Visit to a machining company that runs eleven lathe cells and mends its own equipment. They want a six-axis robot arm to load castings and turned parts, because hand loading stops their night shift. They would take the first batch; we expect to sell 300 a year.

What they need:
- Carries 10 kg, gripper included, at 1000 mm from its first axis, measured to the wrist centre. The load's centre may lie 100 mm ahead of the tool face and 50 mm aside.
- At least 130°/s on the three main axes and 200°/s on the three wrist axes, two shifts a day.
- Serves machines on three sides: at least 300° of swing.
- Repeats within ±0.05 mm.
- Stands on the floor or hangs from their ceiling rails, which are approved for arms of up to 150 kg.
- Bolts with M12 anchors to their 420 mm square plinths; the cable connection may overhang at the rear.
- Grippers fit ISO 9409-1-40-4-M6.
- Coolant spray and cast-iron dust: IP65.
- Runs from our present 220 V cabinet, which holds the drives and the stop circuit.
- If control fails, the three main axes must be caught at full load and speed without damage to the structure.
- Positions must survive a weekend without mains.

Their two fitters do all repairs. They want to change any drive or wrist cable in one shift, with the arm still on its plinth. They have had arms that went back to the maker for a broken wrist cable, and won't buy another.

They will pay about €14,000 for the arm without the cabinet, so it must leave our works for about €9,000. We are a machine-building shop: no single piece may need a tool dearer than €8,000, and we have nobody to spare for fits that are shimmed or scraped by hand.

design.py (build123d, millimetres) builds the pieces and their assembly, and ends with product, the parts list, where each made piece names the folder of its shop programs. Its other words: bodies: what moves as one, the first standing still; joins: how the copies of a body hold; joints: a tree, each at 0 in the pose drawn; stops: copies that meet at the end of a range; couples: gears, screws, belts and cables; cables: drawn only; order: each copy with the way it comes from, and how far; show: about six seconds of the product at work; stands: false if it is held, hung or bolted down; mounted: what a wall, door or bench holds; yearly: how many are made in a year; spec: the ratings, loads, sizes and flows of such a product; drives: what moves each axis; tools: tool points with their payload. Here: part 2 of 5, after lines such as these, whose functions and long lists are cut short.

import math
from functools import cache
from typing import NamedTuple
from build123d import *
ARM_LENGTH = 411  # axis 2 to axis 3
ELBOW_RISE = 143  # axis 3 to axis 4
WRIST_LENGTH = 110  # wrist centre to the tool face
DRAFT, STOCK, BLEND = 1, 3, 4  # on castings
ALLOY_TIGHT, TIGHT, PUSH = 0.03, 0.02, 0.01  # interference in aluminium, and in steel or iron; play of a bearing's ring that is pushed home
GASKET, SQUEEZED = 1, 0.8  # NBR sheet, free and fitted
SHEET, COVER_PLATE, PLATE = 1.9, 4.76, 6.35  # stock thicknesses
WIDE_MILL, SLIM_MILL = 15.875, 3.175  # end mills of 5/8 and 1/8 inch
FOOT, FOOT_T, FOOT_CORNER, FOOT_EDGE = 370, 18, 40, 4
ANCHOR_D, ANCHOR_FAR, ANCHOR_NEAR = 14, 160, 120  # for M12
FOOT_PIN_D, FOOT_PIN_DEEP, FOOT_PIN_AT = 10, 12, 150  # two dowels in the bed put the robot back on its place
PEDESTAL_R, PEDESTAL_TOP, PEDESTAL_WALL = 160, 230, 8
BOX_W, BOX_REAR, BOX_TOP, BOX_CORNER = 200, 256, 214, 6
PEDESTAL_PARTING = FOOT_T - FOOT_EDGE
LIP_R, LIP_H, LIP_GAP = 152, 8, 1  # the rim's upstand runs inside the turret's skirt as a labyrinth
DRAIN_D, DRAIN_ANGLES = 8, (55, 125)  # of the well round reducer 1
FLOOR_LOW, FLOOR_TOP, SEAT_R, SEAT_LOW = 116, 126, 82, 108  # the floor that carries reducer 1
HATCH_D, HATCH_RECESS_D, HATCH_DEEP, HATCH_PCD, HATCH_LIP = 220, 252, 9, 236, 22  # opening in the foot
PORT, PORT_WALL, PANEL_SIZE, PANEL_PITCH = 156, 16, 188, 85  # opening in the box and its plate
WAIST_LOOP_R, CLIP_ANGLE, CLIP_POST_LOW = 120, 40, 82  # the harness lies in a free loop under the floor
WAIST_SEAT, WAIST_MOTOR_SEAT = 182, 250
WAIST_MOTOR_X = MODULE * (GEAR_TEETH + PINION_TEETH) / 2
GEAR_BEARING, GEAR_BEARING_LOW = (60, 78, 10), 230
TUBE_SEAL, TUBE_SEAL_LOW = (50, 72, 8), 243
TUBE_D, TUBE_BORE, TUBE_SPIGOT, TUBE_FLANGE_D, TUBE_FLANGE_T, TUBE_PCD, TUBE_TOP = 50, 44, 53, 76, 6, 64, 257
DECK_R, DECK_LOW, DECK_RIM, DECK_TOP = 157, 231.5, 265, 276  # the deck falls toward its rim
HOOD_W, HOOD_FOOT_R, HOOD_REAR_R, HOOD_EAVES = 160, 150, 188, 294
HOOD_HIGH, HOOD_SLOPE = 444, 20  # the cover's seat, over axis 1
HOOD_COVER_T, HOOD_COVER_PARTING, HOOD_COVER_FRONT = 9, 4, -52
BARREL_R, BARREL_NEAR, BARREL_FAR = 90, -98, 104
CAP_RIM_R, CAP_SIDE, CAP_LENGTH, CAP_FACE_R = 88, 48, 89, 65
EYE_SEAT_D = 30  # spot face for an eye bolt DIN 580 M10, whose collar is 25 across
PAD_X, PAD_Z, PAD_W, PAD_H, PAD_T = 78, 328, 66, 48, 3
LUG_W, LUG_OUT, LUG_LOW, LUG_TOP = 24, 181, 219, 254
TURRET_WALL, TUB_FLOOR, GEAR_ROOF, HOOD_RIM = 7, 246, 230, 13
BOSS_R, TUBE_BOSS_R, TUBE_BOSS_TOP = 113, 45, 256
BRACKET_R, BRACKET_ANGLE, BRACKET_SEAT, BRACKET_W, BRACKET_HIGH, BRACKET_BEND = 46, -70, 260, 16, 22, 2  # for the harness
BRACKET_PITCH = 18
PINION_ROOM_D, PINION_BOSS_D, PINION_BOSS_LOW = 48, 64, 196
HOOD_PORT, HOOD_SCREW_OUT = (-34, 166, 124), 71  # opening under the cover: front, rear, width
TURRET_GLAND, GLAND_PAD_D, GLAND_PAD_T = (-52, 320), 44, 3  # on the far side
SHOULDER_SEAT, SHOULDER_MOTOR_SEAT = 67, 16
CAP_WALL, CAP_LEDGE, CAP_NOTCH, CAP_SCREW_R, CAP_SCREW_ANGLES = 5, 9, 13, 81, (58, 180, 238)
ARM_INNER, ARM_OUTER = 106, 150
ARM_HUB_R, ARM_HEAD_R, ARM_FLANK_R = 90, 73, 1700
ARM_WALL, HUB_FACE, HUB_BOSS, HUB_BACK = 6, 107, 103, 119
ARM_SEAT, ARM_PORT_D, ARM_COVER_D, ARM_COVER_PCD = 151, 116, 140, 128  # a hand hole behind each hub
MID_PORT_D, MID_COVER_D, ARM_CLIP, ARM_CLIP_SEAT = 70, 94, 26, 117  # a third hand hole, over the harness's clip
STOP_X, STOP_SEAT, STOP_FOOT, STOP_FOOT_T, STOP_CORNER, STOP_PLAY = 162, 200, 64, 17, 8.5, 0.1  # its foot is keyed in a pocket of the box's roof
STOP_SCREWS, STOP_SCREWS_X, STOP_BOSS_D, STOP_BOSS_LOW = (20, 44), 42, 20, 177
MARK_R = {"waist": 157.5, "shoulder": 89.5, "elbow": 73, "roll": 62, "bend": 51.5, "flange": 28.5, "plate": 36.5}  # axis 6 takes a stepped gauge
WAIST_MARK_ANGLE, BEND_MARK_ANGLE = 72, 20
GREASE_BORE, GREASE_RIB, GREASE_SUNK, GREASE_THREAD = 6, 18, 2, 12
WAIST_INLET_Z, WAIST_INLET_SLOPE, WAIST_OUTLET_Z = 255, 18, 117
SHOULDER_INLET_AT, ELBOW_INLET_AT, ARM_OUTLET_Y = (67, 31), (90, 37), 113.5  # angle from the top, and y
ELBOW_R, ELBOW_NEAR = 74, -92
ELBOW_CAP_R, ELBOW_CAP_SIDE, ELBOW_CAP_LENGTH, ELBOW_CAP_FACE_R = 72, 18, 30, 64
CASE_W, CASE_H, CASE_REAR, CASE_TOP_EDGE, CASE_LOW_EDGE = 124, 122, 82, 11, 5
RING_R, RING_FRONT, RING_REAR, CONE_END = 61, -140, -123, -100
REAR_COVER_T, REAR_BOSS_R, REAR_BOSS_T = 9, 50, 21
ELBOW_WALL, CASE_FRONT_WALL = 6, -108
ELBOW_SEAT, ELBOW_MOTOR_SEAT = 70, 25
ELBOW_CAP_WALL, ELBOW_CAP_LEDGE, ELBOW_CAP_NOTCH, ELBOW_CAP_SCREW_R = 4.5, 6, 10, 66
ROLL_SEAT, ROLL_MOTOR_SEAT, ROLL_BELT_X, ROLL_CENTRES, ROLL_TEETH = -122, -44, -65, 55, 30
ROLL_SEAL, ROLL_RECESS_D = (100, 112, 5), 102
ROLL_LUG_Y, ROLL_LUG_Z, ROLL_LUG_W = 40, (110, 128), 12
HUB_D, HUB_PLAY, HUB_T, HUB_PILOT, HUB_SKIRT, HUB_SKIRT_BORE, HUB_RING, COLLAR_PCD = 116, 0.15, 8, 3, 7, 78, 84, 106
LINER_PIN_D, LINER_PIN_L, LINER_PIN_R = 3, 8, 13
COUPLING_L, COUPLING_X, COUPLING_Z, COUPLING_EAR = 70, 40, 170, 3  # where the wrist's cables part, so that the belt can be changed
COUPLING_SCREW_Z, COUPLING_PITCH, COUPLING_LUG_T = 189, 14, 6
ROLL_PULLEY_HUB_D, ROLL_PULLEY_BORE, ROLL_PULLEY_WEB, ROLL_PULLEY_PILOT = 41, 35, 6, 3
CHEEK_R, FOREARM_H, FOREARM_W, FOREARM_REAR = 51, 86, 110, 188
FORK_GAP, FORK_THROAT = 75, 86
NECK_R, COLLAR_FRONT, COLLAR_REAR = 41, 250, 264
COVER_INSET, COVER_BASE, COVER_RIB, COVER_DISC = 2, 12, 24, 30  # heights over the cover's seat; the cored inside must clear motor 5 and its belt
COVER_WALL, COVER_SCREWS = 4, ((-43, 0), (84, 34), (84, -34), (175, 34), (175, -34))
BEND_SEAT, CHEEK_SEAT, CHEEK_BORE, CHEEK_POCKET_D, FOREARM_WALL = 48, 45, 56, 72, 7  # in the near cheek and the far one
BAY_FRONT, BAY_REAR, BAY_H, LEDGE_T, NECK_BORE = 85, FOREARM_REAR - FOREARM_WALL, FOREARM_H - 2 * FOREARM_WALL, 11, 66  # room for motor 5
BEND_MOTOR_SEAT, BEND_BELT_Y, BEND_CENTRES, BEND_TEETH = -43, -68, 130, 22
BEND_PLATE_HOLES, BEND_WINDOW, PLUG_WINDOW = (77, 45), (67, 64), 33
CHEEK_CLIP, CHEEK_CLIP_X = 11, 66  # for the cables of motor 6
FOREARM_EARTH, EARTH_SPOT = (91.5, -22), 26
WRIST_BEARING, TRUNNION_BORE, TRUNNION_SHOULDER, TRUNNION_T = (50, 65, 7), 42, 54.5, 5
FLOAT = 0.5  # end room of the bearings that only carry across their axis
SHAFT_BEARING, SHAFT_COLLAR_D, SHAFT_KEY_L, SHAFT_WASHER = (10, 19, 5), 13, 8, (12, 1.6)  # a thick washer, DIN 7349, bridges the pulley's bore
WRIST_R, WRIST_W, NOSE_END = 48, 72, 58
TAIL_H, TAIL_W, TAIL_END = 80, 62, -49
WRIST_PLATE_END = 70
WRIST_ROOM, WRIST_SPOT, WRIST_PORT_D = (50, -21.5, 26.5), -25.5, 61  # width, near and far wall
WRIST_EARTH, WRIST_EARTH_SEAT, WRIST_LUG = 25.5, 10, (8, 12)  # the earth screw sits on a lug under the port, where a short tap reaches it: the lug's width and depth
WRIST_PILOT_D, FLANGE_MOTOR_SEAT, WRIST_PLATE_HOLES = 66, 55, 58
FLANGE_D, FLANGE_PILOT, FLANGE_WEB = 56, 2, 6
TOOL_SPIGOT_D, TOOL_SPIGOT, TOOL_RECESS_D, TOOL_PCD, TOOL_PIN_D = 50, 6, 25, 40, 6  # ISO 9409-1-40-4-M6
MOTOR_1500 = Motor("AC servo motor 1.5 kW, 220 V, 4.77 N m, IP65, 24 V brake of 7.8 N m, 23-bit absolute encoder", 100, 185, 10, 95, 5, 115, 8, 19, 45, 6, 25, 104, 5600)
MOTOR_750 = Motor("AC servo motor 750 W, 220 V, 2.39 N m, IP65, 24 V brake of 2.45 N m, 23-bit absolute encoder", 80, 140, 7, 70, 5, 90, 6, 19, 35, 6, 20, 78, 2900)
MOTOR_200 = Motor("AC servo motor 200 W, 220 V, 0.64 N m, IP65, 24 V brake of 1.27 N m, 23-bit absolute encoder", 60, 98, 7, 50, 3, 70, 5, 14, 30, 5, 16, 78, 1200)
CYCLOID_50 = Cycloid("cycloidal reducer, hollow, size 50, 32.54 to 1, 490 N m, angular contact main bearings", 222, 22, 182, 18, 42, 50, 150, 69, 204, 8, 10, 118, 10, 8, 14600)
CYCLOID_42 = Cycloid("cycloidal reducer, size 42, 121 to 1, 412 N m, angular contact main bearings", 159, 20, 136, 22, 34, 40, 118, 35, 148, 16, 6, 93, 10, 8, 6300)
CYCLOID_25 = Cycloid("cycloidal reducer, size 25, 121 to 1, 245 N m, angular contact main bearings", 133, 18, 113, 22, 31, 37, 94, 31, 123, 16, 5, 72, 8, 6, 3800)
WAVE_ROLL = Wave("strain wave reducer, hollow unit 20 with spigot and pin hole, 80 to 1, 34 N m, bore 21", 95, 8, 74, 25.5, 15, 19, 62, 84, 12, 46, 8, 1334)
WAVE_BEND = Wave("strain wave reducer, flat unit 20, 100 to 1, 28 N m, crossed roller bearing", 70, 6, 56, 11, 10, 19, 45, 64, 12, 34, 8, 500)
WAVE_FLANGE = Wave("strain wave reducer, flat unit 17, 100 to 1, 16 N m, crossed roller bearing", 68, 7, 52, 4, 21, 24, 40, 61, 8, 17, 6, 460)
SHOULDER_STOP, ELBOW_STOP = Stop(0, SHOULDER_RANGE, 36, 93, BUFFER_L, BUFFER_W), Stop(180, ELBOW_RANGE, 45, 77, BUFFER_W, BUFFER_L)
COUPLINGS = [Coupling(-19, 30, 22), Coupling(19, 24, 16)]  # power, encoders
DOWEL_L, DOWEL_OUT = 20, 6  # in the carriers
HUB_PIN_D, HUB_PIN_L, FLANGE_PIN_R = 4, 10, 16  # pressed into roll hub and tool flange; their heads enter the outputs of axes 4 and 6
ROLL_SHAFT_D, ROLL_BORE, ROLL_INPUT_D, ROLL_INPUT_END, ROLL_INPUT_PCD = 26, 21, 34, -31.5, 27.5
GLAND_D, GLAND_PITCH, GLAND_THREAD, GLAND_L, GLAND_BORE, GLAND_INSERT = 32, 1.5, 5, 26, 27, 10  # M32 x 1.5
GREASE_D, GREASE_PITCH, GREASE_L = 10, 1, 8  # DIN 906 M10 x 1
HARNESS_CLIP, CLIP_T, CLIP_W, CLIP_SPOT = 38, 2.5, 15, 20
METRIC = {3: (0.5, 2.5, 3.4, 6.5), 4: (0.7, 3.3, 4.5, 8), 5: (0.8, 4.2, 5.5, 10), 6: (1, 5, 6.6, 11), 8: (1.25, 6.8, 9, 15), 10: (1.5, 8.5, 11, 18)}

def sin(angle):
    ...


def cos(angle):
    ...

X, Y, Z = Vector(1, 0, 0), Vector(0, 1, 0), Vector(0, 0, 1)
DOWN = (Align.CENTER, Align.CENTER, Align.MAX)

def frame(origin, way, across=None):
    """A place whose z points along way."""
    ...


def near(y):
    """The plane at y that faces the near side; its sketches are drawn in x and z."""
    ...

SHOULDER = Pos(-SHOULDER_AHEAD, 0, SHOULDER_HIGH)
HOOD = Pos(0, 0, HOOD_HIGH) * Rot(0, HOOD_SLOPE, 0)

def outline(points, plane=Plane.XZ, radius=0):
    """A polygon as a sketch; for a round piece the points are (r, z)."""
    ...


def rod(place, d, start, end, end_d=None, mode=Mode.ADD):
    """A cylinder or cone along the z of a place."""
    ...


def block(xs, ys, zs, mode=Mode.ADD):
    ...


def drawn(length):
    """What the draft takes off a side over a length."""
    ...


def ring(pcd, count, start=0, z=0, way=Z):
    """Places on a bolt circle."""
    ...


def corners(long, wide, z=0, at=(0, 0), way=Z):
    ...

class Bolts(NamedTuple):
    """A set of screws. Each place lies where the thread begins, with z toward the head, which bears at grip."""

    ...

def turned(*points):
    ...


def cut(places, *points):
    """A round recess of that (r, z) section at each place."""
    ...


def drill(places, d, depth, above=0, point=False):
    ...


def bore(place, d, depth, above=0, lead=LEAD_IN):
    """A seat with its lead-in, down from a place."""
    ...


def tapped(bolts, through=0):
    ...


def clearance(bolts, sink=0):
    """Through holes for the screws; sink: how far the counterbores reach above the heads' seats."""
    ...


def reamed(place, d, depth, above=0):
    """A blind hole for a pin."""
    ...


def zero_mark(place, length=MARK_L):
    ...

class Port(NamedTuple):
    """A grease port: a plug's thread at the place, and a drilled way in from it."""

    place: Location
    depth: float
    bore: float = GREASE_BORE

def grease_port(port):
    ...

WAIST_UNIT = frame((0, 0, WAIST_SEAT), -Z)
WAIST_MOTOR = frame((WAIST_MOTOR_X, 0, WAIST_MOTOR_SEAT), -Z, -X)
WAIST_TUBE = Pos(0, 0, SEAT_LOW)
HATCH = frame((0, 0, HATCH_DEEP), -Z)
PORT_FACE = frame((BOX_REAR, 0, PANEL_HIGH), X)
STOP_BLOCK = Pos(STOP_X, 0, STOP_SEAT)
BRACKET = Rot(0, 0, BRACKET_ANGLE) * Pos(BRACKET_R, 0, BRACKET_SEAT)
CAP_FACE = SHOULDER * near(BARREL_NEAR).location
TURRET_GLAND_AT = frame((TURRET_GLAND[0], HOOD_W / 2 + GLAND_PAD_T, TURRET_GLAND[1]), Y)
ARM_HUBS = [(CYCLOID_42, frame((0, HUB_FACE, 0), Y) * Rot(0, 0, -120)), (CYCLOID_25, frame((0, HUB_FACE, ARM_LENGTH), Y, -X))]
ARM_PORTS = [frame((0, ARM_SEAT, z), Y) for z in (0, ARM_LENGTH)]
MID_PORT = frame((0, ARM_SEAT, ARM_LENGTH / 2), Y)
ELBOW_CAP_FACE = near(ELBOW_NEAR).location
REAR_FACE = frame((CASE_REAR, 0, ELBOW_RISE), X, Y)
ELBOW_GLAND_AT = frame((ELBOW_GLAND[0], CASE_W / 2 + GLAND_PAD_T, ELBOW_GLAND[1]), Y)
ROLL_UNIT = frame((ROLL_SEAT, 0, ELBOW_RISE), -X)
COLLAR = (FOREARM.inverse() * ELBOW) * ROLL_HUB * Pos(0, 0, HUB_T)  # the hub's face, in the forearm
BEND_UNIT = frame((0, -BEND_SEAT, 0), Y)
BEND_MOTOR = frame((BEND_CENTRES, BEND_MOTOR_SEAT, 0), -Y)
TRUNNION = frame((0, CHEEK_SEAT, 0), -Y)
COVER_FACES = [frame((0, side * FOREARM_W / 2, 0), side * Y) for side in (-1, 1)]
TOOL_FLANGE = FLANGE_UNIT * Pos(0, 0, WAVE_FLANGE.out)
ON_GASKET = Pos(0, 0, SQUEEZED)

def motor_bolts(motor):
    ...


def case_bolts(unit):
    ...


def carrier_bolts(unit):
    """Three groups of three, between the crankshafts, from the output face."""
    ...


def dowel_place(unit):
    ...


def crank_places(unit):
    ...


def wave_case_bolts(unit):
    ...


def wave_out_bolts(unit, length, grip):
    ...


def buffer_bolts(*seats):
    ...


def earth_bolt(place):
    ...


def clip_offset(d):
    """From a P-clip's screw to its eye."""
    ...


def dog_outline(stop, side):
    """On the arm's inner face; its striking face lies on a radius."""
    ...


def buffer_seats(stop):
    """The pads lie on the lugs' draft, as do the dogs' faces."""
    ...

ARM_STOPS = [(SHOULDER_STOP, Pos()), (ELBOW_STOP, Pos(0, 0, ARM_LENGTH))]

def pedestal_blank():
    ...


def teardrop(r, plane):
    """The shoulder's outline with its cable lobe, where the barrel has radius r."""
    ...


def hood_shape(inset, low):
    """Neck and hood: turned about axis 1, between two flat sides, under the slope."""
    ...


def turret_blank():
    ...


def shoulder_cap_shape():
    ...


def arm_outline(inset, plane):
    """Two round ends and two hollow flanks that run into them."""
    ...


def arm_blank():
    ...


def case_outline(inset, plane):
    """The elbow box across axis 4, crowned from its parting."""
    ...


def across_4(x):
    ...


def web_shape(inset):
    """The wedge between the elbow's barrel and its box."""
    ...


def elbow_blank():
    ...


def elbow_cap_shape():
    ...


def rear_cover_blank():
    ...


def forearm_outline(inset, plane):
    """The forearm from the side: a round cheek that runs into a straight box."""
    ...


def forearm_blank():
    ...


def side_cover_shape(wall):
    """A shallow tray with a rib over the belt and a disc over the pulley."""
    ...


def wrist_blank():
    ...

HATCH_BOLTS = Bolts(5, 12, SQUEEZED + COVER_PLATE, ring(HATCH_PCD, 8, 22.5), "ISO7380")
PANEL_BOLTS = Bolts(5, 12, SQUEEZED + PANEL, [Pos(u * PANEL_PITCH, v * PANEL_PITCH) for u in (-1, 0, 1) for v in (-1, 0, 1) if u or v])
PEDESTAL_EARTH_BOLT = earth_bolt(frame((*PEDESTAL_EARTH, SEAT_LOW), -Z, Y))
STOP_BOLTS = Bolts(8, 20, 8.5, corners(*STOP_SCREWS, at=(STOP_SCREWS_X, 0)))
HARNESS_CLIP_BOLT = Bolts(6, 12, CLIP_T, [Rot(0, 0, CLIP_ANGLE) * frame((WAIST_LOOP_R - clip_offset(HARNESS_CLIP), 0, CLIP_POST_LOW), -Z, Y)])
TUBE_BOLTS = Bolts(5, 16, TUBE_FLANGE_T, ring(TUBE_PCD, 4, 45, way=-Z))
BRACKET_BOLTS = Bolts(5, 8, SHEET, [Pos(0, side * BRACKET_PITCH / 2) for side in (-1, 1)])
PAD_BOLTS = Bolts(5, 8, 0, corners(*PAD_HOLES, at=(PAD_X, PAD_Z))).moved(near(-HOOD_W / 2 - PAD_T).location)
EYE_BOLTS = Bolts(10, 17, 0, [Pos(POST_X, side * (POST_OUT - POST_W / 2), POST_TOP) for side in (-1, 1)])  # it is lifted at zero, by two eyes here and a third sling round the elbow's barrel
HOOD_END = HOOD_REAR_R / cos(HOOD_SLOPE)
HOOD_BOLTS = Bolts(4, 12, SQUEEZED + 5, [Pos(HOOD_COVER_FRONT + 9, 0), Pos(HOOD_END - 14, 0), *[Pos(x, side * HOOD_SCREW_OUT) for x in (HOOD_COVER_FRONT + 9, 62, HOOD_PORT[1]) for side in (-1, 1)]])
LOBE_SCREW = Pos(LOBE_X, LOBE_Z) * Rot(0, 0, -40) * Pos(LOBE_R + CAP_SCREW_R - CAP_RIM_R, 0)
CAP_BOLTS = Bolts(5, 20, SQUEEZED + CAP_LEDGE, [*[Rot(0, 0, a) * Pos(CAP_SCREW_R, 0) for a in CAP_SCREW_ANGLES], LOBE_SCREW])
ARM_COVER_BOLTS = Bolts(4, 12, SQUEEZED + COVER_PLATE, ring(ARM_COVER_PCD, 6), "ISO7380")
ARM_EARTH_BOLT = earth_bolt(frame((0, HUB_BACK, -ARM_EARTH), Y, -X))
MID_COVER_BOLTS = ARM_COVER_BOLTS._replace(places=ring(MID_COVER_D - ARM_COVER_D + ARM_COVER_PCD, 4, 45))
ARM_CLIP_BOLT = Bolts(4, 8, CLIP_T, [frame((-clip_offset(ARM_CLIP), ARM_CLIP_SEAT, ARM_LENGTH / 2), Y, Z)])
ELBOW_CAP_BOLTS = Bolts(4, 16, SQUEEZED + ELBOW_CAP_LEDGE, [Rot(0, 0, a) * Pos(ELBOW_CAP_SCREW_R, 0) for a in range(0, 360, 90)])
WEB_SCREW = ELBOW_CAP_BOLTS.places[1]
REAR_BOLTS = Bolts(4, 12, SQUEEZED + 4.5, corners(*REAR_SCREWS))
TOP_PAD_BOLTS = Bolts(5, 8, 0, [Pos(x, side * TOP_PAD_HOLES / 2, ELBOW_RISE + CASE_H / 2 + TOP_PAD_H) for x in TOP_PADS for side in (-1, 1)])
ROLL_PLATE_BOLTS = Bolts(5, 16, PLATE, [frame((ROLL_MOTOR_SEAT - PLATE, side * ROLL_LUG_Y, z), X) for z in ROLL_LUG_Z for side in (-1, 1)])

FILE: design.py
COUPLING_BOLTS = Bolts(3, 8, COUPLING_EAR, [frame((COUPLING_X, c.y + side * COUPLING_PITCH / 2, COUPLING_SCREW_Z), X) for c in COUPLINGS for side in (-1, 1)])
COUPLING_PLACES = [frame((COUPLING_X, c.y, COUPLING_Z), X) for c in COUPLINGS]
ROLL_OUT_BOLTS = wave_out_bolts(WAVE_ROLL, 16, HUB_T)
ROLL_PIN, LINER_PIN = Rot(0, 0, 180 / WAVE_ROLL.out_n) * Pos(WAVE_ROLL.out_pcd / 2, 0), Pos(LINER_PIN_R, 0)
ROLL_CASE_BOLTS = wave_case_bolts(WAVE_ROLL)
ROLL_STOP, ROLL_STOP_R, ROLL_STOP_SPAN = Pos(0, 0, WAVE_ROLL.flange), WAVE_ROLL.case_pcd / 2, 360 / WAVE_ROLL.case_n  # on the reducer's flange, from its first screw to the second
ROLL_STOP_BOLTS = Bolts(3, 20, WAVE_ROLL.flange + PLATE, ROLL_CASE_BOLTS.places[:2])
ROLL_PULLEY_BOLTS = Bolts(3, 10, ROLL_PULLEY_WEB, ring(ROLL_INPUT_PCD, 6))
COLLAR_BOLTS = Bolts(5, 12, COLLAR.position.X - COLLAR_FRONT, ring(COLLAR_PCD, 8))
COLLAR_DOWEL, COLLAR_DOWEL_D, COLLAR_DOWEL_L = ring(COLLAR_PCD, 1, 22.5)[0], 4, 12
BEND_PLATE_BOLTS = Bolts(4, 12, PLATE, corners(*BEND_PLATE_HOLES))
BEND_OUT = BEND_UNIT * Pos(0, 0, WAVE_BEND.out)
BEND_OUT_BOLTS = wave_out_bolts(WAVE_BEND, 12, WRIST_SPOT - BEND_OUT.position.Y)
TRUNNION_BOLTS = Bolts(3, 12, TRUNNION_T, ring(WAVE_BEND.case_pcd, 6, way=-Z))
CHEEK_CLIP_BOLT = Bolts(3, 8, CLIP_T, [frame((CHEEK_CLIP_X, CHEEK_SEAT, clip_offset(CHEEK_CLIP)), Y)])
FOREARM_EARTH_BOLT = earth_bolt(frame((FOREARM_EARTH[0], CHEEK_SEAT, FOREARM_EARTH[1]), Y, -X))
WRIST_EARTH_BOLT = earth_bolt(frame((WRIST_EARTH, WRIST_EARTH_SEAT, 0), Y, -X))
COVER_BOLTS = Bolts(4, 16, SQUEEZED + 7.5, [Pos(x, y) for x, y in COVER_SCREWS])
WRIST_PLATE_BOLTS = Bolts(4, 16, 8, corners(WRIST_PLATE_HOLES, WRIST_PLATE_HOLES, NOSE_END))
FLANGE_OUT_BOLTS = wave_out_bolts(WAVE_FLANGE, 12, FLANGE_WEB)
FLANGE_PIN = Pos(-FLANGE_PIN_R, 0)
TOOL_FACE = WRIST_LENGTH - TOOL_FLANGE.position.Z
TOOL_BOLTS = Bolts(6, 8, 0, ring(TOOL_PCD, 4, 45, TOOL_FACE))
TOOL_PIN = ring(TOOL_PCD, 1, 0, TOOL_FACE)[0]

# ---- Zero marks, each in the frame of its link
WAIST_MARK = Rot(0, 0, WAIST_MARK_ANGLE) * Pos(MARK_R["waist"], 0)
PEDESTAL_MARK, SKIRT_MARK = WAIST_MARK * Pos(0, 0, PEDESTAL_TOP), WAIST_MARK * frame((0, 0, DECK_LOW), -Z)
SHOULDER_MARK, ELBOW_MARK = SHOULDER * frame((MARK_R["shoulder"], BARREL_FAR, 0), Y), frame((MARK_R["elbow"], BARREL_FAR, 0), Y)
ARM_MARKS = [frame((MARK_R[axis], ARM_INNER, z), -Y) for axis, z in (("shoulder", 0), ("elbow", ARM_LENGTH))]
RING_MARK, COLLAR_MARK = frame((RING_FRONT, MARK_R["roll"], ELBOW_RISE), -X), frame((COLLAR_REAR, MARK_R["roll"], 0), X)
CHEEK_MARK = Rot(0, BEND_MARK_ANGLE - 90, 0) * frame((0, FOREARM_W / 2, MARK_R["bend"]), Y)
WRIST_MARK = Rot(0, BEND_MARK_ANGLE, 0) * frame((0, WRIST_W / 2, MARK_R["bend"]), Y)
PLATE_MARK, FLANGE_MARK = Pos(0, MARK_R["plate"], WRIST_PLATE_END), Pos(0, MARK_R["flange"], TOOL_FACE - TOOL_SPIGOT)


# ---- Pedestal: the room above its floor, the room below it with the connector box, and the machining
WAIST_FACE = WAIST_UNIT * Pos(0, 0, CYCLOID_50.out) * Rot(0, 0, 120)
ANCHORS = corners(2 * ANCHOR_FAR, 2 * ANCHOR_NEAR, way=-Z) + corners(2 * ANCHOR_NEAR, 2 * ANCHOR_FAR, way=-Z)
FOOT_PINS = corners(2 * FOOT_PIN_AT, 2 * FOOT_PIN_AT, way=-Z)[::2]


def dowel_mouth(unit, face):
    return face * dowel_place(unit) * Rot(180, 0, 0)


def dowel_hole(unit, face):
    reamed(dowel_mouth(unit, face), unit.dowel, DOWEL_OUT + 0.5)


def pedestal_inside(z):
    return PEDESTAL_R - PEDESTAL_WALL - drawn(z - PEDESTAL_PARTING)


def outlet(unit, face, outside, level, bore=GREASE_BORE):
    """Radially into the link on a carrier, to its first crankshaft; level: from the output face."""
    crank = crank_places(unit)[0].position
    return Port(face * frame(crank.normalized() * outside + Z * level, crank, Z), outside - crank.length, bore)


def outlet_mouth(unit, face):
    return face * crank_places(unit)[0] * Rot(180, 0, 0)


WAIST_OUTLET_LEVEL = WAIST_FACE.position.Z - WAIST_OUTLET_Z
WAIST_OUTLET = outlet(CYCLOID_50, WAIST_FACE, pedestal_inside(WAIST_OUTLET_Z) + PEDESTAL_WALL, WAIST_OUTLET_LEVEL, GREASE_D - GREASE_PITCH)
DRAINS = [Rot(0, 0, angle) * frame((PEDESTAL_R, 0, FLOOR_TOP + DRAIN_D / 2 - 1), X) for angle in DRAIN_ANGLES]
DRAIN_L = 3 * PEDESTAL_WALL


@cache
def pedestal_well():
    top, seat, mouth = PEDESTAL_TOP + LIP_H + STOCK + 1, WAIST_FACE.position.Z + 4, pedestal_inside(PEDESTAL_TOP)
    with BuildPart() as well:
        with BuildSketch(Plane.XZ):
            Polygon((0, seat), (SEAT_R, seat), (SEAT_R + 1, FLOOR_TOP), (mouth - drawn(top - FLOOR_TOP), FLOOR_TOP), (mouth, top), (0, top), align=None)
            fillet(vertices().group_by(Axis.Y)[0], 5)
        revolve(axis=Axis.Z)
    return well.part


@cache
def pedestal_room():
    lip, hole = FOOT_T - 2, TUBE_SPIGOT / 2 - STOCK
    with BuildPart() as room:
        with BuildSketch(Plane.XY.offset(PEDESTAL_PARTING + PEDESTAL_WALL)):
            RectangleRounded(BOX_REAR + 2 - PORT_WALL, BOX_W - 2 * PEDESTAL_WALL, 4, align=(Align.MIN, Align.CENTER))
        extrude(amount=BOX_TOP - PEDESTAL_PARTING - 2 * PEDESTAL_WALL, taper=DRAFT)
        fillet([e for face in faces().filter_by(Axis.Z) for e in face.edges()], BLEND - 1)
        rod(Pos(), 2 * (pedestal_inside(FLOOR_LOW) + PEDESTAL_WALL), FLOOR_LOW, BOX_TOP, 2 * (pedestal_inside(BOX_TOP) + PEDESTAL_WALL), Mode.SUBTRACT)
        block((0, SEAT_R + 10), (-BOX_W, BOX_W), (0, BOX_TOP), Mode.SUBTRACT)
        block((0, STOP_X + STOP_FOOT + 6), (-STOP_FOOT / 2 - 6, STOP_FOOT / 2 + 6), (STOP_SEAT - PEDESTAL_WALL, BOX_TOP), Mode.SUBTRACT)
        for place in STOP_BOLTS.moved(STOP_BLOCK).places:
            rod(place, STOP_BOSS_D + 2, 0, STOP_BOSS_LOW - STOP_SEAT, STOP_BOSS_D + 1, Mode.SUBTRACT)
        with BuildSketch(Plane(PORT_FACE).offset(STOCK + 6)):
            RectangleRounded(PORT, PORT, 8)
        extrude(amount=-30)
        with BuildSketch(Plane.XZ):
            Polygon((0, -STOCK - 1), (HATCH_D / 2, -STOCK - 1), (HATCH_D / 2, HATCH_LIP), (HATCH_PCD / 2 + 5, HATCH_LIP), (HATCH_PCD / 2 + 14, lip), (pedestal_inside(lip), lip), (pedestal_inside(FLOOR_LOW), FLOOR_LOW), (SEAT_R - 9, FLOOR_LOW), (SEAT_R - 10, SEAT_LOW - STOCK), (hole, SEAT_LOW - STOCK), (hole, FLOOR_TOP + 11), (0, FLOOR_TOP + 11), align=None)
            fillet(vertices().filter_by(lambda v: v.X > HATCH_D / 2 + 1 or abs(v.Y - FLOOR_LOW) < 0.1), 5)
        revolve(axis=Axis.Z)
        rod(HARNESS_CLIP_BOLT.places[0], 18, CLIP_POST_LOW - FLOOR_LOW - 1, 2, 16, Mode.SUBTRACT)
        block((-GREASE_RIB / 2, GREASE_RIB / 2), (SEAT_R - 12, PEDESTAL_R), (SEAT_LOW + 0.5, FLOOR_TOP), Mode.SUBTRACT)
    return room.part


def stop_foot(play=0):
    with BuildSketch() as foot:
        with Locations((STOP_FOOT / 2, 0)):
            RectangleRounded(STOP_FOOT + play, STOP_FOOT + play, STOP_CORNER + play / 2)
    return foot.sketch


def make_pedestal():
    unit = CYCLOID_50
    with BuildPart() as pedestal:
        add(pedestal_blank())
        add([pedestal_well(), pedestal_room()], mode=Mode.SUBTRACT)
        block((-FOOT, BOX_REAR), (-FOOT, FOOT), (0, PEDESTAL_TOP + LIP_H), Mode.INTERSECT)  # foot, rim and box face
        cut([Pos(0, 0, PEDESTAL_TOP)], (LIP_R, 0), (PEDESTAL_R, 0), (PEDESTAL_R, LIP_H), (LIP_R, LIP_H))
        zero_mark(PEDESTAL_MARK)
        drill(DRAINS, DRAIN_D, DRAIN_L, point=True)
        extrude(STOP_BLOCK * stop_foot(STOP_PLAY), STOP_FOOT_T, mode=Mode.SUBTRACT)
        drill(ANCHORS, ANCHOR_D, FOOT_T + 1)
        for place in FOOT_PINS:
            reamed(place, FOOT_PIN_D, FOOT_PIN_DEEP)
        drill([HATCH], HATCH_RECESS_D, 0, HATCH_DEEP)
        tapped(HATCH_BOLTS.moved(HATCH))
        drill([frame((0, 0, SEAT_LOW), -Z)], 2 * (SEAT_R - 9), 0, STOCK + 1)
        bore(frame((0, 0, SEAT_LOW), -Z), TUBE_SPIGOT, 30)
        bore(Pos(0, 0, WAIST_FACE.position.Z + 4), unit.hub, 4)
        clearance(carrier_bolts(unit).moved(WAIST_FACE))
        dowel_hole(unit, WAIST_FACE)
        drill([outlet_mouth(unit, WAIST_FACE)], WAIST_OUTLET.bore + 2, WAIST_OUTLET_LEVEL + 5)
        grease_port(WAIST_OUTLET)
        tapped(TUBE_BOLTS.moved(WAIST_TUBE))
        drill(HARNESS_CLIP_BOLT.places, CLIP_SPOT, 0, STOCK)
        tapped(HARNESS_CLIP_BOLT)
        tapped(PEDESTAL_EARTH_BOLT)
        tapped(STOP_BOLTS.moved(STOP_BLOCK))
        tapped(PANEL_BOLTS.moved(PORT_FACE))
    return pedestal.part


# ---- Turret: hood and motor room, the hollow under the deck, the gear chamber, and the machining
RIM_CUT_R = DECK_R + 2
MOTOR_PAD = MOTOR_750.square + 2
SKIRT_CUT = (LIP_R + LIP_GAP - WIDE_MILL, LIP_R + LIP_GAP, DECK_LOW + LIP_H)  # the groove in which the pedestal's upstand runs
WAIST_INLET = Port(frame((0, DECK_R, WAIST_INLET_Z), (0, cos(WAIST_INLET_SLOPE), sin(WAIST_INLET_SLOPE))), 80)


def barrel_inlet(origin, barrel_r, motor, angle, y):
    """Radially through a barrel, into the room between motor and reducer."""
    outside = barrel_r - drawn(y)
    return Port(origin * Rot(0, angle, 0) * Pos(0, y, outside), outside - motor.pilot / 2 + 3)


SHOULDER_INLET, ELBOW_INLET = barrel_inlet(SHOULDER, BARREL_R, MOTOR_1500, *SHOULDER_INLET_AT), barrel_inlet(Pos(), ELBOW_R, MOTOR_750, *ELBOW_INLET_AT)


def hood_port(plane):
    front, rear, wide = HOOD_PORT
    with BuildSketch(plane) as sketch:
        with Locations(((front + rear) / 2, 0)):
            RectangleRounded(rear - front, wide, 12)
    return sketch.sketch


def reducer_room(unit, seat, motor, motor_seat):
    """What a core leaves free along axis 2 or 3, from the motor's seat to the barrel's far end."""
    floor = seat - unit.back - 3
    return turned((0, motor_seat - STOCK - 1), (motor.pilot / 2 - STOCK, motor_seat - STOCK - 1), (motor.pilot / 2 - STOCK, floor + STOCK), (unit.spigot / 2 - STOCK, floor + STOCK), (unit.spigot / 2 - STOCK, seat + STOCK), (unit.od / 2 - 2, seat + STOCK), (unit.od / 2 - 2, BARREL_FAR + STOCK + 1), (0, BARREL_FAR + STOCK + 1))


def reducer_seats(origin, unit, seat, motor, motor_seat):
    """The machining along axis 2 or 3."""
    axis = origin * frame((0, 0, 0), Y)
    drill([axis * Pos(0, 0, BARREL_FAR)], 2 * BARREL_R, 0, STOCK + 1)
    bore(axis * Pos(0, 0, BARREL_FAR), unit.od + 1, BARREL_FAR - seat)
    bore(axis * Pos(0, 0, seat), unit.spigot, unit.back + 3, lead=1)
    tapped(case_bolts(unit).moved(axis * Pos(0, 0, seat)))
    face = origin * frame((0, motor_seat, 0), -Y)
    drill([face], motor_spot(motor), 0, STOCK + 1)
    bore(face, motor.pilot, seat - motor_seat, lead=1)
    tapped(motor_bolts(motor).moved(axis * Pos(0, 0, motor_seat)))


def motor_spot(motor):
    """Across the seat that a motor's flange needs."""
    return round(1.34 * motor.square) + 2


@cache
def turret_room():
    axis = SHOULDER * frame((0, 0, 0), Y)
    inner_r, seat = CAP_RIM_R - TURRET_WALL, SHOULDER_MOTOR_SEAT - STOCK
    with BuildPart() as room:
        add(hood_shape(TURRET_WALL, TUB_FLOOR))
        fillet(faces().sort_by(Axis.Z)[0].edges(), 2.5)
        rod(axis, 2 * BARREL_R - 6, seat, BARREL_FAR, mode=Mode.SUBTRACT)
        rod(axis, 2 * inner_r + 1, seat, -HOOD_W / 4)
        extrude(teardrop(inner_r, Plane(CAP_FACE).offset(STOCK + 1)), BARREL_NEAR - STOCK + 14)
        for place in CAP_BOLTS.places:  # in the barrel, each boss runs on as a rib to the motor's seat, which feeds it
            rod(CAP_FACE * place, 15, -24 if place is LOBE_SCREW else BARREL_NEAR - SHOULDER_MOTOR_SEAT, STOCK + 2, mode=Mode.SUBTRACT)
        extrude(hood_port(Plane(HOOD).offset(STOCK + 1)), -HOOD_RIM - STOCK - 3)
        rod(Pos(), 2 * TUBE_BOSS_R + 2, TUB_FLOOR, TUBE_BOSS_TOP, 2 * TUBE_BOSS_R, Mode.SUBTRACT)
        with BuildSketch(Plane(BRACKET).offset(2)):
            SlotCenterToCenter(BRACKET_PITCH, 14, rotation=90)
        extrude(amount=TUB_FLOOR - BRACKET_SEAT - 2, mode=Mode.SUBTRACT)
        with BuildSketch(Plane.XY.offset(TUB_FLOOR)):
            with Locations((WAIST_MOTOR_X, 0)):
                RectangleRounded(MOTOR_PAD, MOTOR_PAD, 8)
        extrude(amount=WAIST_MOTOR_SEAT + STOCK - TUB_FLOOR, mode=Mode.SUBTRACT)
        for place in PAD_BOLTS.places:  # bosses keep the holes of the dress pack's pad blind
            rod(place, 2 * PAD_BOLTS.size, -PAD_BOLTS.drill_depth - 3, 0, mode=Mode.SUBTRACT)
        with Locations(axis):
            add(reducer_room(CYCLOID_42, SHOULDER_SEAT, MOTOR_1500, SHOULDER_MOTOR_SEAT))
    return room.part


@cache
def turret_underside():
    low, ceiling, waist = WAIST_SEAT - STOCK - 1, DECK_RIM - 8, WAIST_SEAT + 32
    with BuildPart() as hollow:
        with BuildSketch(Plane.XZ):
            Polygon((BOSS_R - 1, low), (DECK_R - TURRET_WALL, low), (DECK_R - TURRET_WALL, ceiling), (BOSS_R - 16, ceiling), (BOSS_R - 16, waist + 6), (BOSS_R - 1, waist), align=None)
            fillet(vertices().filter_by(lambda v: v.Y > low + 1), 5)
        revolve(axis=Axis.Z)
        add(hood_shape(0, TUB_FLOOR - 8), mode=Mode.SUBTRACT)
        rod(Pos(WAIST_MOTOR_X, 0), PINION_BOSS_D, PINION_BOSS_LOW, TUB_FLOOR, mode=Mode.SUBTRACT)
        for place in motor_bolts(MOTOR_750).moved(WAIST_MOTOR).places:
            rod(place, 16, -21, -4, mode=Mode.SUBTRACT)
        block((-DECK_R, -BOSS_R), (-LUG_W / 3, LUG_W / 3), (SKIRT_CUT[2] + 1, DECK_RIM), Mode.SUBTRACT)  # rib behind the stop lug
        with Locations(WAIST_INLET.place):
            Box(GREASE_RIB, GREASE_RIB, WAIST_INLET.depth, align=DOWN, mode=Mode.SUBTRACT)
        block((-GREASE_RIB / 2, GREASE_RIB / 2), (0, DECK_R), (TUB_FLOOR, DECK_RIM), Mode.SUBTRACT)
        chamber, bearing = CYCLOID_50.spigot / 2 - STOCK, GEAR_BEARING[1] / 2 + 6
        revolve(outline([(0, low), (chamber, low), (chamber, GEAR_ROOF), (chamber - 4, GEAR_ROOF + 4), (bearing + 2, GEAR_ROOF + 4), (bearing, GEAR_BEARING_LOW - 2), (TUBE_D / 2 + 3, GEAR_BEARING_LOW - 2), (TUBE_D / 2 + 3, TUBE_BOSS_TOP + 1), (0, TUBE_BOSS_TOP + 1)]), Axis.Z)
        rod(Pos(WAIST_MOTOR_X, 0), PINION_ROOM_D, WAIST_SEAT + 23, WAIST_MOTOR_SEAT + STOCK + 1)
    return hollow.part


def make_turret():
    unit, under = CYCLOID_50, lambda z: frame((0, 0, z), -Z)
    with BuildPart() as turret:
        add(turret_blank())
        add([turret_room(), turret_underside()], mode=Mode.SUBTRACT)
        cut([Pos()], (0, 0), (RIM_CUT_R, 0), (RIM_CUT_R, DECK_LOW), (DECK_R - TURRET_WALL - 1, DECK_LOW), (DECK_R - TURRET_WALL - 1, WAIST_SEAT), (0, WAIST_SEAT))
        inner, outer, top = SKIRT_CUT
        cut([Pos()], (inner, WAIST_SEAT), (outer, WAIST_SEAT), (outer, top), (inner, top))
        zero_mark(SKIRT_MARK)
        bore(under(WAIST_SEAT), unit.spigot, unit.back + 2, lead=1)
        tapped(case_bolts(unit).moved(WAIST_UNIT))
        drill([under(GEAR_BEARING_LOW)], GEAR_BEARING[1] + 16, 0, STOCK)
        bore(under(GEAR_BEARING_LOW), GEAR_BEARING[1] + 2 * PUSH, GEAR_BEARING[2])
        bore(under(GEAR_BEARING_LOW + GEAR_BEARING[2]), TUBE_SEAL[1], TUBE_SEAL_LOW + TUBE_SEAL[2] - GEAR_BEARING_LOW - GEAR_BEARING[2])
        with BuildSketch(Plane.XY.offset(WAIST_MOTOR_SEAT)):
            with Locations((WAIST_MOTOR_X, 0)):
                RectangleRounded(MOTOR_PAD + 1, MOTOR_PAD + 1, 8)
        extrude(amount=STOCK + 1, mode=Mode.SUBTRACT)
        bore(Pos(WAIST_MOTOR_X, 0, WAIST_MOTOR_SEAT), MOTOR_750.pilot, MOTOR_750.pilot_l + 1)
        tapped(motor_bolts(MOTOR_750).moved(WAIST_MOTOR))
        drill(BRACKET_BOLTS.moved(BRACKET).places, CLIP_SPOT + 3, 0, STOCK)
        tapped(BRACKET_BOLTS.moved(BRACKET))
        drill(EYE_BOLTS.places, EYE_SEAT_D, 0, STOCK + 2)
        tapped(EYE_BOLTS)
        reducer_seats(SHOULDER, CYCLOID_42, SHOULDER_SEAT, MOTOR_1500, SHOULDER_MOTOR_SEAT)
        zero_mark(SHOULDER_MARK)
        tapped(buffer_bolts(*buffer_seats(SHOULDER_STOP)).moved(SHOULDER))
        for port in (WAIST_INLET, SHOULDER_INLET):
            grease_port(port)
        extrude(teardrop(BARREL_R + 2, Plane(CAP_FACE)), STOCK + 1, mode=Mode.SUBTRACT)
        tapped(CAP_BOLTS.moved(CAP_FACE))
        extrude(outline([(HOOD_COVER_FRONT - 1, -HOOD_W), (HOOD_END + 10, -HOOD_W), (HOOD_END + 10, HOOD_W), (HOOD_COVER_FRONT - 1, HOOD_W)], Plane(HOOD)), STOCK + 1, mode=Mode.SUBTRACT)
        tapped(HOOD_BOLTS.moved(HOOD))
        drill([near(-HOOD_W / 2 - PAD_T).location * Pos(PAD_X, PAD_Z)], PAD_W + 20, 0, STOCK)
        tapped(PAD_BOLTS)
        drill([TURRET_GLAND_AT], GLAND_PAD_D + 2, 0, STOCK)
        drill([TURRET_GLAND_AT], GLAND_D, GLAND_PAD_T + TURRET_WALL + 1)
    return turret.part


def hood_outline(plane):
    half, side = HOOD_W / 2 - 0.5, math.sqrt(HOOD_REAR_R**2 - HOOD_W**2 / 4) / cos(HOOD_SLOPE) - 0.5
    with BuildSketch(plane) as sketch:
        with BuildLine():
            Polyline((side, half), (HOOD_COVER_FRONT, half), (HOOD_COVER_FRONT, -half), (side, -half))
            ThreePointArc((side, -half), (HOOD_END - 0.5, 0), (side, half))
        make_face()
        fillet(sketch.vertices(), 8)
    return sketch.sketch


def hood_cover_blank():
    with BuildPart() as blank:
        waist = hood_outline(Plane.XY.offset(HOOD_COVER_PARTING))
        extrude(waist, -HOOD_COVER_PARTING - STOCK, taper=2)
        extrude(waist, HOOD_COVER_T - HOOD_COVER_PARTING, taper=25)
    return blank.part


def hood_cover_room():
    with BuildPart() as room:
        extrude(hood_port(Plane.XY.offset(-STOCK)), STOCK + HOOD_COVER_PARTING, taper=20)
        fillet(faces().sort_by(Axis.Z)[-1].edges(), 3)
    return room.part


def finished_cover(blank, room, bolts, sink):
    """A cast cover, faced on its rim and drilled."""
    with BuildPart() as cover:
        add(blank)
        add(room, mode=Mode.SUBTRACT)
        split(bisect_by=Plane.XY)
        clearance(bolts.seen_from(ON_GASKET), sink)
    return cover.part


def make_hood_cover():
    return finished_cover(hood_cover_blank(), hood_cover_room(), HOOD_BOLTS, HOOD_COVER_T)

def notched(outside, bolts, notch, ledge, length):
    """A cap whose screws lie in open notches."""
    with BuildPart() as cap:
        add(outside)
        for place in bolts.places:
            with BuildSketch(Plane(place).offset(ledge + 1)):
                SlotCenterPoint((notch, 0), (0, 0), notch)
            extrude(amount=length, taper=-DRAFT, mode=Mode.SUBTRACT)
    return cap.part


def bosses(bolts, d, length):
    """Metal behind the notches, taken out of a room."""
    for place in bolts.places:
        rod(place, d, -STOCK - 1, length, d + 2 * drawn(3 * length), Mode.SUBTRACT)


def shoulder_cap_blank():
    return notched(shoulder_cap_shape(), CAP_BOLTS, CAP_NOTCH, CAP_LEDGE, CAP_LENGTH)


def shoulder_cap_room():
    with BuildPart() as room:
        extrude(teardrop(CAP_RIM_R - CAP_WALL, Plane.XY.offset(-STOCK - 1)), CAP_SIDE + STOCK - 1, taper=1.5)
        extrude(faces().sort_by(Axis.Z)[-1], CAP_LENGTH - CAP_SIDE - CAP_WALL + 2, taper=28)
        fillet(faces().sort_by(Axis.Z)[-1].edges(), 3)
        bosses(CAP_BOLTS, CAP_NOTCH + 2 * CAP_WALL, CAP_LENGTH)
    return room.part


def make_shoulder_cap():
    return finished_cover(shoulder_cap_blank(), shoulder_cap_room(), CAP_BOLTS, 2)


# ---- Upper arm: a closed box, stiff in torsion, with a hand hole behind each hub
@cache
def arm_room():
    floor, roof = ARM_INNER + ARM_WALL, ARM_OUTER - ARM_WALL
    with BuildPart() as room:
        extrude(arm_outline(ARM_WALL + 0.5, near(floor)), floor - roof, taper=DRAFT)
        fillet([e for face in faces().filter_by(Axis.Y) for e in face.edges()], 3)
        for (unit, hub), across in zip(ARM_HUBS, (X, -X)):
            with BuildSketch(Plane(hub.position, across, Y)):  # a thick floor at each end
                with Locations((0, -unit.od / 2 - 4)):
                    Rectangle(3 * ARM_HUB_R, 3 * ARM_HUB_R, align=(Align.CENTER, Align.MIN))
            extrude(amount=HUB_BACK + 2 - HUB_FACE, taper=30, mode=Mode.SUBTRACT)
        for stop, axis in ARM_STOPS:  # the dogs run on through the box
            for side in (-1, 1):
                extrude(axis * dog_outline(stop, side), ARM_OUTER - ARM_INNER, dir=Y, mode=Mode.SUBTRACT)
        rod(ARM_CLIP_BOLT.places[0], 15, floor - ARM_CLIP_SEAT, 2, 14, Mode.SUBTRACT)
        for port, d, bolts in [*[(port, ARM_PORT_D, ARM_COVER_BOLTS) for port in ARM_PORTS], (MID_PORT, MID_PORT_D, MID_COVER_BOLTS)]:
            for place in bolts.places:
                rod(port * place, 13, -bolts.drill_depth - 3, 0, mode=Mode.SUBTRACT)
            rod(port, d, roof - ARM_SEAT - 1, STOCK + 1)
    return room.part


def bolt_spot(unit):
    """Across the seat that the carrier's screw heads need."""
    return unit.out_pcd + METRIC[unit.out_screw][3] + 2


ARM_OUTLET_LEVEL = ARM_OUTLET_Y - HUB_FACE
ARM_OUTLETS = [outlet(unit, hub, r, ARM_OUTLET_LEVEL, GREASE_BORE - 1) for (unit, hub), r in zip(ARM_HUBS, (ARM_HUB_R, ARM_HEAD_R))]


def make_upper_arm():
    with BuildPart() as arm:
        add(arm_blank())
        add(arm_room(), mode=Mode.SUBTRACT)
        split(bisect_by=near(ARM_SEAT))
        for (unit, hub), port, mark in zip(ARM_HUBS, ARM_OUTLETS, ARM_MARKS):
            drill([hub * frame((0, 0, HUB_BOSS - HUB_FACE), -Z)], unit.hub + 16, 0, STOCK)
            bore(hub * frame((0, 0, HUB_BOSS - HUB_FACE), -Z), unit.hub, HUB_FACE - HUB_BOSS)
            drill([hub * Pos(0, 0, HUB_BACK - HUB_FACE)], bolt_spot(unit), 0, STOCK)
            clearance(carrier_bolts(unit).moved(hub))
            dowel_hole(unit, hub)
            drill([outlet_mouth(unit, hub)], GREASE_BORE + 1, ARM_OUTLET_LEVEL + 3)
            grease_port(port)
            zero_mark(mark)
        for port in ARM_PORTS:
            tapped(ARM_COVER_BOLTS.moved(port))
        tapped(MID_COVER_BOLTS.moved(MID_PORT))
        drill(ARM_CLIP_BOLT.places, CLIP_SPOT, 0, STOCK)
        tapped(ARM_CLIP_BOLT)
        tapped(ARM_EARTH_BOLT)
    return arm.part


# ---- Elbow housing
@cache
def elbow_room():
    axis_3, axis_4 = frame((0, 0, 0), Y), across_4(0).location
    unit, lug = WAVE_ROLL, ROLL_MOTOR_SEAT - PLATE
    with BuildPart() as room:
        extrude(case_outline(ELBOW_WALL, across_4(CASE_FRONT_WALL)), CASE_REAR + STOCK + 1 - CASE_FRONT_WALL)
        add(web_shape(ELBOW_WALL))
        rod(axis_3, 2 * ELBOW_R - 4, ELBOW_MOTOR_SEAT - STOCK, BARREL_FAR, mode=Mode.SUBTRACT)
        add(split(web_shape(ELBOW_WALL), Plane.XY.offset(ELBOW_RISE - ROLL_CENTRES - MOTOR_200.square / 2 - 3), mode=Mode.PRIVATE))
        rod(axis_3, 2 * (ELBOW_R - ELBOW_WALL), ELBOW_MOTOR_SEAT - STOCK, ELBOW_NEAR - STOCK - 1, 2 * (ELBOW_CAP_R - ELBOW_WALL))
        with Locations(axis_3):
            add(reducer_room(CYCLOID_25, ELBOW_SEAT, MOTOR_750, ELBOW_MOTOR_SEAT))
        rod(axis_4, unit.body - 2 * STOCK, ROLL_SEAT - STOCK, CASE_FRONT_WALL)
        rod(axis_4, ROLL_RECESS_D - 2 * STOCK, RING_FRONT - STOCK - 1, ROLL_SEAT - STOCK)
        for place in ELBOW_CAP_BOLTS.places:  # all bosses but the one under the web run on as ribs to the motor's seat, which feeds them
            rod(ELBOW_CAP_FACE * place, 11, -20 if place is WEB_SCREW else ELBOW_NEAR - ELBOW_MOTOR_SEAT, STOCK + 2, mode=Mode.SUBTRACT)
        for place in REAR_BOLTS.places:
            rod(REAR_FACE * place, 12.5, -16, STOCK + 2, mode=Mode.SUBTRACT)
        for c in COUPLINGS:  # lugs under the roof
            half = COUPLING_PITCH / 2 + 4
            block((COUPLING_X - COUPLING_LUG_T, COUPLING_X + 2), (c.y - half, c.y + half), (COUPLING_SCREW_Z - 5, ELBOW_RISE + CASE_H / 2), Mode.SUBTRACT)
        for side in (-1, 1):  # lugs for the motor plate
            inner, heights = side * (ROLL_LUG_Y - ROLL_LUG_W / 2), (ROLL_LUG_Z[0] - ROLL_LUG_W / 2, ROLL_LUG_Z[1] + ROLL_LUG_W / 2)
            block((lug - 19, lug - 3), (inner, side * CASE_W / 2), heights, Mode.SUBTRACT)
            with BuildSketch(Plane.YZ.offset(lug - 3)):
                SlotCenterPoint((side * ROLL_LUG_Y, sum(ROLL_LUG_Z) / 2), (side * ROLL_LUG_Y, ROLL_LUG_Z[0]), ROLL_LUG_W - 0.5)
            extrude(amount=5, mode=Mode.SUBTRACT)
    return room.part


COUPLING_SEAT = (COUPLINGS[1].y - COUPLINGS[0].y + COUPLING_PITCH + 8, WIDE_MILL)  # one cut across both lugs: its run and its width


def make_elbow_housing():
    unit, axis_4 = WAVE_ROLL, lambda x: frame((x, 0, ELBOW_RISE), -X)
    with BuildPart() as elbow:
        add(elbow_blank())
        add(elbow_room(), mode=Mode.SUBTRACT)
        block((RING_FRONT, CASE_REAR), (ELBOW_NEAR, 2 * BARREL_FAR), (-2 * ELBOW_R, TOP_PAD_BOLTS.places[0].position.Z), Mode.INTERSECT)
        reducer_seats(Pos(), CYCLOID_25, ELBOW_SEAT, MOTOR_750, ELBOW_MOTOR_SEAT)
        tapped(ELBOW_CAP_BOLTS.moved(ELBOW_CAP_FACE))
        bore(axis_4(RING_FRONT), ROLL_SEAL[1], ROLL_SEAL[2])
        drill([axis_4(ROLL_SEAT)], ROLL_RECESS_D, 0, ROLL_SEAT - RING_FRONT)
        bore(axis_4(ROLL_SEAT), unit.body, CASE_FRONT_WALL - ROLL_SEAT + 1)
        tapped(ROLL_CASE_BOLTS.moved(ROLL_UNIT))
        tapped(REAR_BOLTS.moved(REAR_FACE))
        for side in (-1, 1):
            block((ROLL_MOTOR_SEAT - PLATE, ROLL_MOTOR_SEAT), (side * (ROLL_LUG_Y - 7), side * (ROLL_LUG_Y + 7)), (ROLL_LUG_Z[0] - 7, ROLL_LUG_Z[1] + 7), Mode.SUBTRACT)
        tapped(ROLL_PLATE_BOLTS)
        with BuildSketch(Plane.YZ.offset(COUPLING_X)):
            with Locations((0, COUPLING_SCREW_Z)):
                SlotCenterToCenter(*COUPLING_SEAT)
        extrude(amount=STOCK, mode=Mode.SUBTRACT)
        tapped(COUPLING_BOLTS, COUPLING_LUG_T)
        for mark in (ELBOW_MARK, RING_MARK):
            zero_mark(mark)
        tapped(buffer_bolts(*buffer_seats(ELBOW_STOP)))
        grease_port(ELBOW_INLET)
        tapped(TOP_PAD_BOLTS)
        drill([ELBOW_GLAND_AT], GLAND_PAD_D + 2, 0, STOCK)
        drill([ELBOW_GLAND_AT], GLAND_D, GLAND_PAD_T + ELBOW_WALL + 1)
    return elbow.part


def elbow_cap_blank():
    return notched(elbow_cap_shape(), ELBOW_CAP_BOLTS, ELBOW_CAP_NOTCH, ELBOW_CAP_LEDGE, ELBOW_CAP_LENGTH)


def elbow_cap_room():
    r, top = ELBOW_CAP_R - ELBOW_CAP_WALL, ELBOW_CAP_LENGTH - ELBOW_CAP_WALL
    with BuildPart() as room:
        add(turned((0, -STOCK - 1), (r, -STOCK - 1), (r - 1, ELBOW_CAP_SIDE - 2), (ELBOW_CAP_FACE_R - 4, top), (0, top)))
        fillet(faces().sort_by(Axis.Z)[-1].edges(), 3)
        bosses(ELBOW_CAP_BOLTS, ELBOW_CAP_NOTCH + 2 * ELBOW_CAP_WALL, ELBOW_CAP_LENGTH)
    return room.part


def make_elbow_cap():
    return finished_cover(elbow_cap_blank(), elbow_cap_room(), ELBOW_CAP_BOLTS, 2)


def rear_cover_room():
    with BuildPart() as room:
        rod(Pos(), 2 * (REAR_BOSS_R - 4), -STOCK - 1, REAR_BOSS_T - CAP_WALL, 2 * (REAR_BOSS_R - 7))
        fillet(faces().sort_by(Axis.Z)[-1].edges(), 3)
    return room.part


def make_rear_cover():
    return finished_cover(rear_cover_blank(), rear_cover_room(), REAR_BOLTS, REAR_COVER_T)


# ---- Forearm: a fork with a pocket in each cheek, a bay for motor 5 and a hollow neck
CHEEKS = ((-1, BEND_SEAT), (1, CHEEK_SEAT))


def side_opening(plane, front=-CHEEK_R):
    """Inside the rim of a side, from front rearward, with a boss for each cover screw."""
    with BuildSketch(plane) as sketch:
        add(forearm_outline(FOREARM_WALL, Plane.XY))
        split(bisect_by=Plane.YZ.offset(front))
        with Locations(*COVER_SCREWS):
            Circle(5.5, mode=Mode.SUBTRACT)
        offset(amount=-3.5)
        offset(amount=3.5)
    return sketch.sketch


def bay_outline(plane):
    return side_opening(plane, BAY_FRONT)


@cache
def fork_gap():
    with BuildPart() as gap:
        extrude(outline([(-CHEEK_R - 12, -FORK_GAP / 2), (FORK_THROAT, -FORK_GAP / 2), (FORK_THROAT, FORK_GAP / 2), (-CHEEK_R - 12, FORK_GAP / 2)], Plane.XY, 5), CHEEK_R + 6, both=True)
    return gap.part


@cache
def forearm_room():
    outer, ledge = FOREARM_W / 2 + STOCK + 1, BEND_MOTOR_SEAT + LEDGE_T
    front = BEND_CENTRES - BEND_WINDOW[0] / 2
    with BuildPart() as room:
        for side, seat in CHEEKS:
            with BuildPart():
                extrude(side_opening(near(side * outer)), side * (outer - seat - 2))
                fillet(faces().sort_by(Axis.Y)[-(side < 0)].edges(), 2.5)
            rod(frame((0, 0, 0), side * Y), CHEEK_BORE - 2 * STOCK, FORK_GAP / 2 - 1, outer)
        extrude(bay_outline(near(-outer)), -outer - BEND_MOTOR_SEAT + 2)
        with BuildPart():
            extrude(bay_outline(near(outer)), outer - ledge)
            block((front, BAY_REAR + 1), (-outer, outer), (-BAY_H, BAY_H), Mode.INTERSECT)
        with BuildSketch(near(-outer)):  # window for the motor and its plugs
            with Locations((BEND_CENTRES, 0)):
                RectangleRounded(*BEND_WINDOW, 4)
                RectangleRounded(BAY_REAR - BEND_CENTRES - 1, PLUG_WINDOW, 3, align=(Align.MIN, Align.CENTER))
        extrude(amount=-outer - ledge - 1)
        rod(frame((0, 0, 0), X), 2 * -ledge - 2, BAY_REAR - 3, FOREARM_REAR + 1)
        rod(frame((0, 0, 0), X), NECK_BORE, FOREARM_REAR + 1, COLLAR_REAR + 6)
        rod(frame((0, 0, 0), X), HUB_D - 2 * STOCK, COLLAR.position.X + STOCK, COLLAR_REAR + 6)
    return room.part


BACK_FACE_R = NECK_R + 3  # the collar's front is faced down to here
CHEEK_CLIP_SPOT = CHEEK_CLIP_BOLT.places[0] * Pos(0, 7)
FOREARM_EARTH_SPOT = FOREARM_EARTH_BOLT.places[0] * Pos(0, 7)


def make_forearm():
    with BuildPart() as forearm:
        add(forearm_blank())
        add([fork_gap(), forearm_room()], mode=Mode.SUBTRACT)
        for (side, level), face in zip(CHEEKS, COVER_FACES):
            block((-CHEEK_R - 1, FOREARM_REAR + 1), (side * FOREARM_W / 2, side * FOREARM_W), (-CHEEK_R - 1, CHEEK_R + 1), Mode.SUBTRACT)
            seat = frame((0, side * level, 0), side * Y)
            drill([seat], CHEEK_POCKET_D, 0, FOREARM_W)
            bore(seat, CHEEK_BORE, level, lead=0.3)
            tapped(COVER_BOLTS.moved(face))
        tapped(wave_case_bolts(WAVE_BEND).moved(BEND_UNIT), through=BEND_SEAT)
        tapped(TRUNNION_BOLTS.moved(TRUNNION), through=CHEEK_SEAT)
        extrude(bay_outline(near(BEND_MOTOR_SEAT)), STOCK, mode=Mode.SUBTRACT)
        tapped(BEND_PLATE_BOLTS.moved(BEND_MOTOR))
        drill([CHEEK_CLIP_SPOT], 2 * CLIP_SPOT, 0, STOCK)
        tapped(CHEEK_CLIP_BOLT, through=CHEEK_SEAT - FORK_GAP / 2)
        drill([FOREARM_EARTH_SPOT], EARTH_SPOT, 0, STOCK)
        tapped(FOREARM_EARTH_BOLT)
        zero_mark(CHEEK_MARK, FOREARM_W / 2)
        zero_mark(COLLAR_MARK)
        rear = frame((COLLAR_REAR, 0, 0), X)
        drill([rear], 2 * RING_R + 2, 0, 2 * STOCK)
        bore(rear, HUB_D, COLLAR_REAR - COLLAR.position.X)
        cut([frame((COLLAR_FRONT, 0, 0), -X)], (BACK_FACE_R, 0), (RING_R + 1, 0), (RING_R + 1, 6), (BACK_FACE_R, 6))
        clearance(COLLAR_BOLTS.moved(COLLAR))
        drill([COLLAR * COLLAR_DOWEL], COLLAR_DOWEL_D, 0, COLLAR_BOLTS.grip)
    return forearm.part


def side_cover_room():
    with BuildPart() as room:
        add(side_cover_shape(COVER_WALL))
        for place in COVER_BOLTS.places:
            rod(place, 11, -STOCK - 1, COVER_BASE - COVER_WALL, 12, Mode.SUBTRACT)
    return room.part


def make_side_cover():
    return finished_cover(side_cover_shape(0), side_cover_room(), COVER_BOLTS, COVER_BASE)


# ---- Wrist body: a barrel about axis 5 that holds motor 6
@cache
def wrist_room():
    wide, near_wall, far_wall = WRIST_ROOM
    with BuildPart() as room:
        with BuildSketch(near(far_wall)):
            Circle(WRIST_R - 8)
            RectangleRounded(TAIL_H - 10, -TAIL_END - 5, 3, align=(Align.CENTER, Align.MAX))
        extrude(amount=far_wall - near_wall)
        fillet([e for face in faces().filter_by(Axis.Y) for e in face.edges()], 2)
        with BuildSketch():
            with Locations((0, (far_wall + near_wall) / 2)):
                RectangleRounded(wide, far_wall - near_wall, 10)
        extrude(amount=NOSE_END + STOCK + 1)
        rod(frame((0, 0, 0), Y), WRIST_PORT_D - 2 * STOCK, 0, WRIST_W / 2 + STOCK)
        with BuildSketch(near(WRIST_EARTH_SEAT + 2)):  # lug for the earth screw
            SlotCenterPoint(((WRIST_EARTH + WRIST_R) / 2, 0), (WRIST_EARTH, 0), WRIST_LUG[0])
        extrude(amount=WRIST_LUG[1] + 2, mode=Mode.SUBTRACT)
    return room.part


WRIST_POCKET = frame(BEND_OUT.position, -Y)  # for the inner bearing of the input shaft


def make_wrist_body():
    side = lambda way: frame((0, way * WRIST_W / 2, 0), way * Y)
    with BuildPart() as wrist:
        add(wrist_blank())
        add(wrist_room(), mode=Mode.SUBTRACT)
        block((-WRIST_W, WRIST_W), (-WRIST_W / 2, WRIST_W / 2), (2 * TAIL_END, NOSE_END), Mode.INTERSECT)
        bore(side(-1), WAVE_BEND.hub, BEND_OUT.position.Y + WRIST_W / 2)
        bore(side(1), WRIST_BEARING[1] - ALLOY_TIGHT, WRIST_BEARING[2])
        drill([side(1)], WRIST_PORT_D, WRIST_W / 2 - WRIST_EARTH_SEAT)
        bore(WRIST_POCKET, SHAFT_BEARING[1] + 2 * PUSH, SHAFT_BEARING[2] + FLOAT, lead=0.3)
        clearance(BEND_OUT_BOLTS.moved(BEND_OUT), WRIST_ROOM[1] - WRIST_SPOT + 1)
        tapped(WRIST_EARTH_BOLT)
        zero_mark(WRIST_MARK)
        bore(Pos(0, 0, NOSE_END), WRIST_PILOT_D, NOSE_END - FLANGE_MOTOR_SEAT + 0.5)
        tapped(WRIST_PLATE_BOLTS)
    return wrist.part
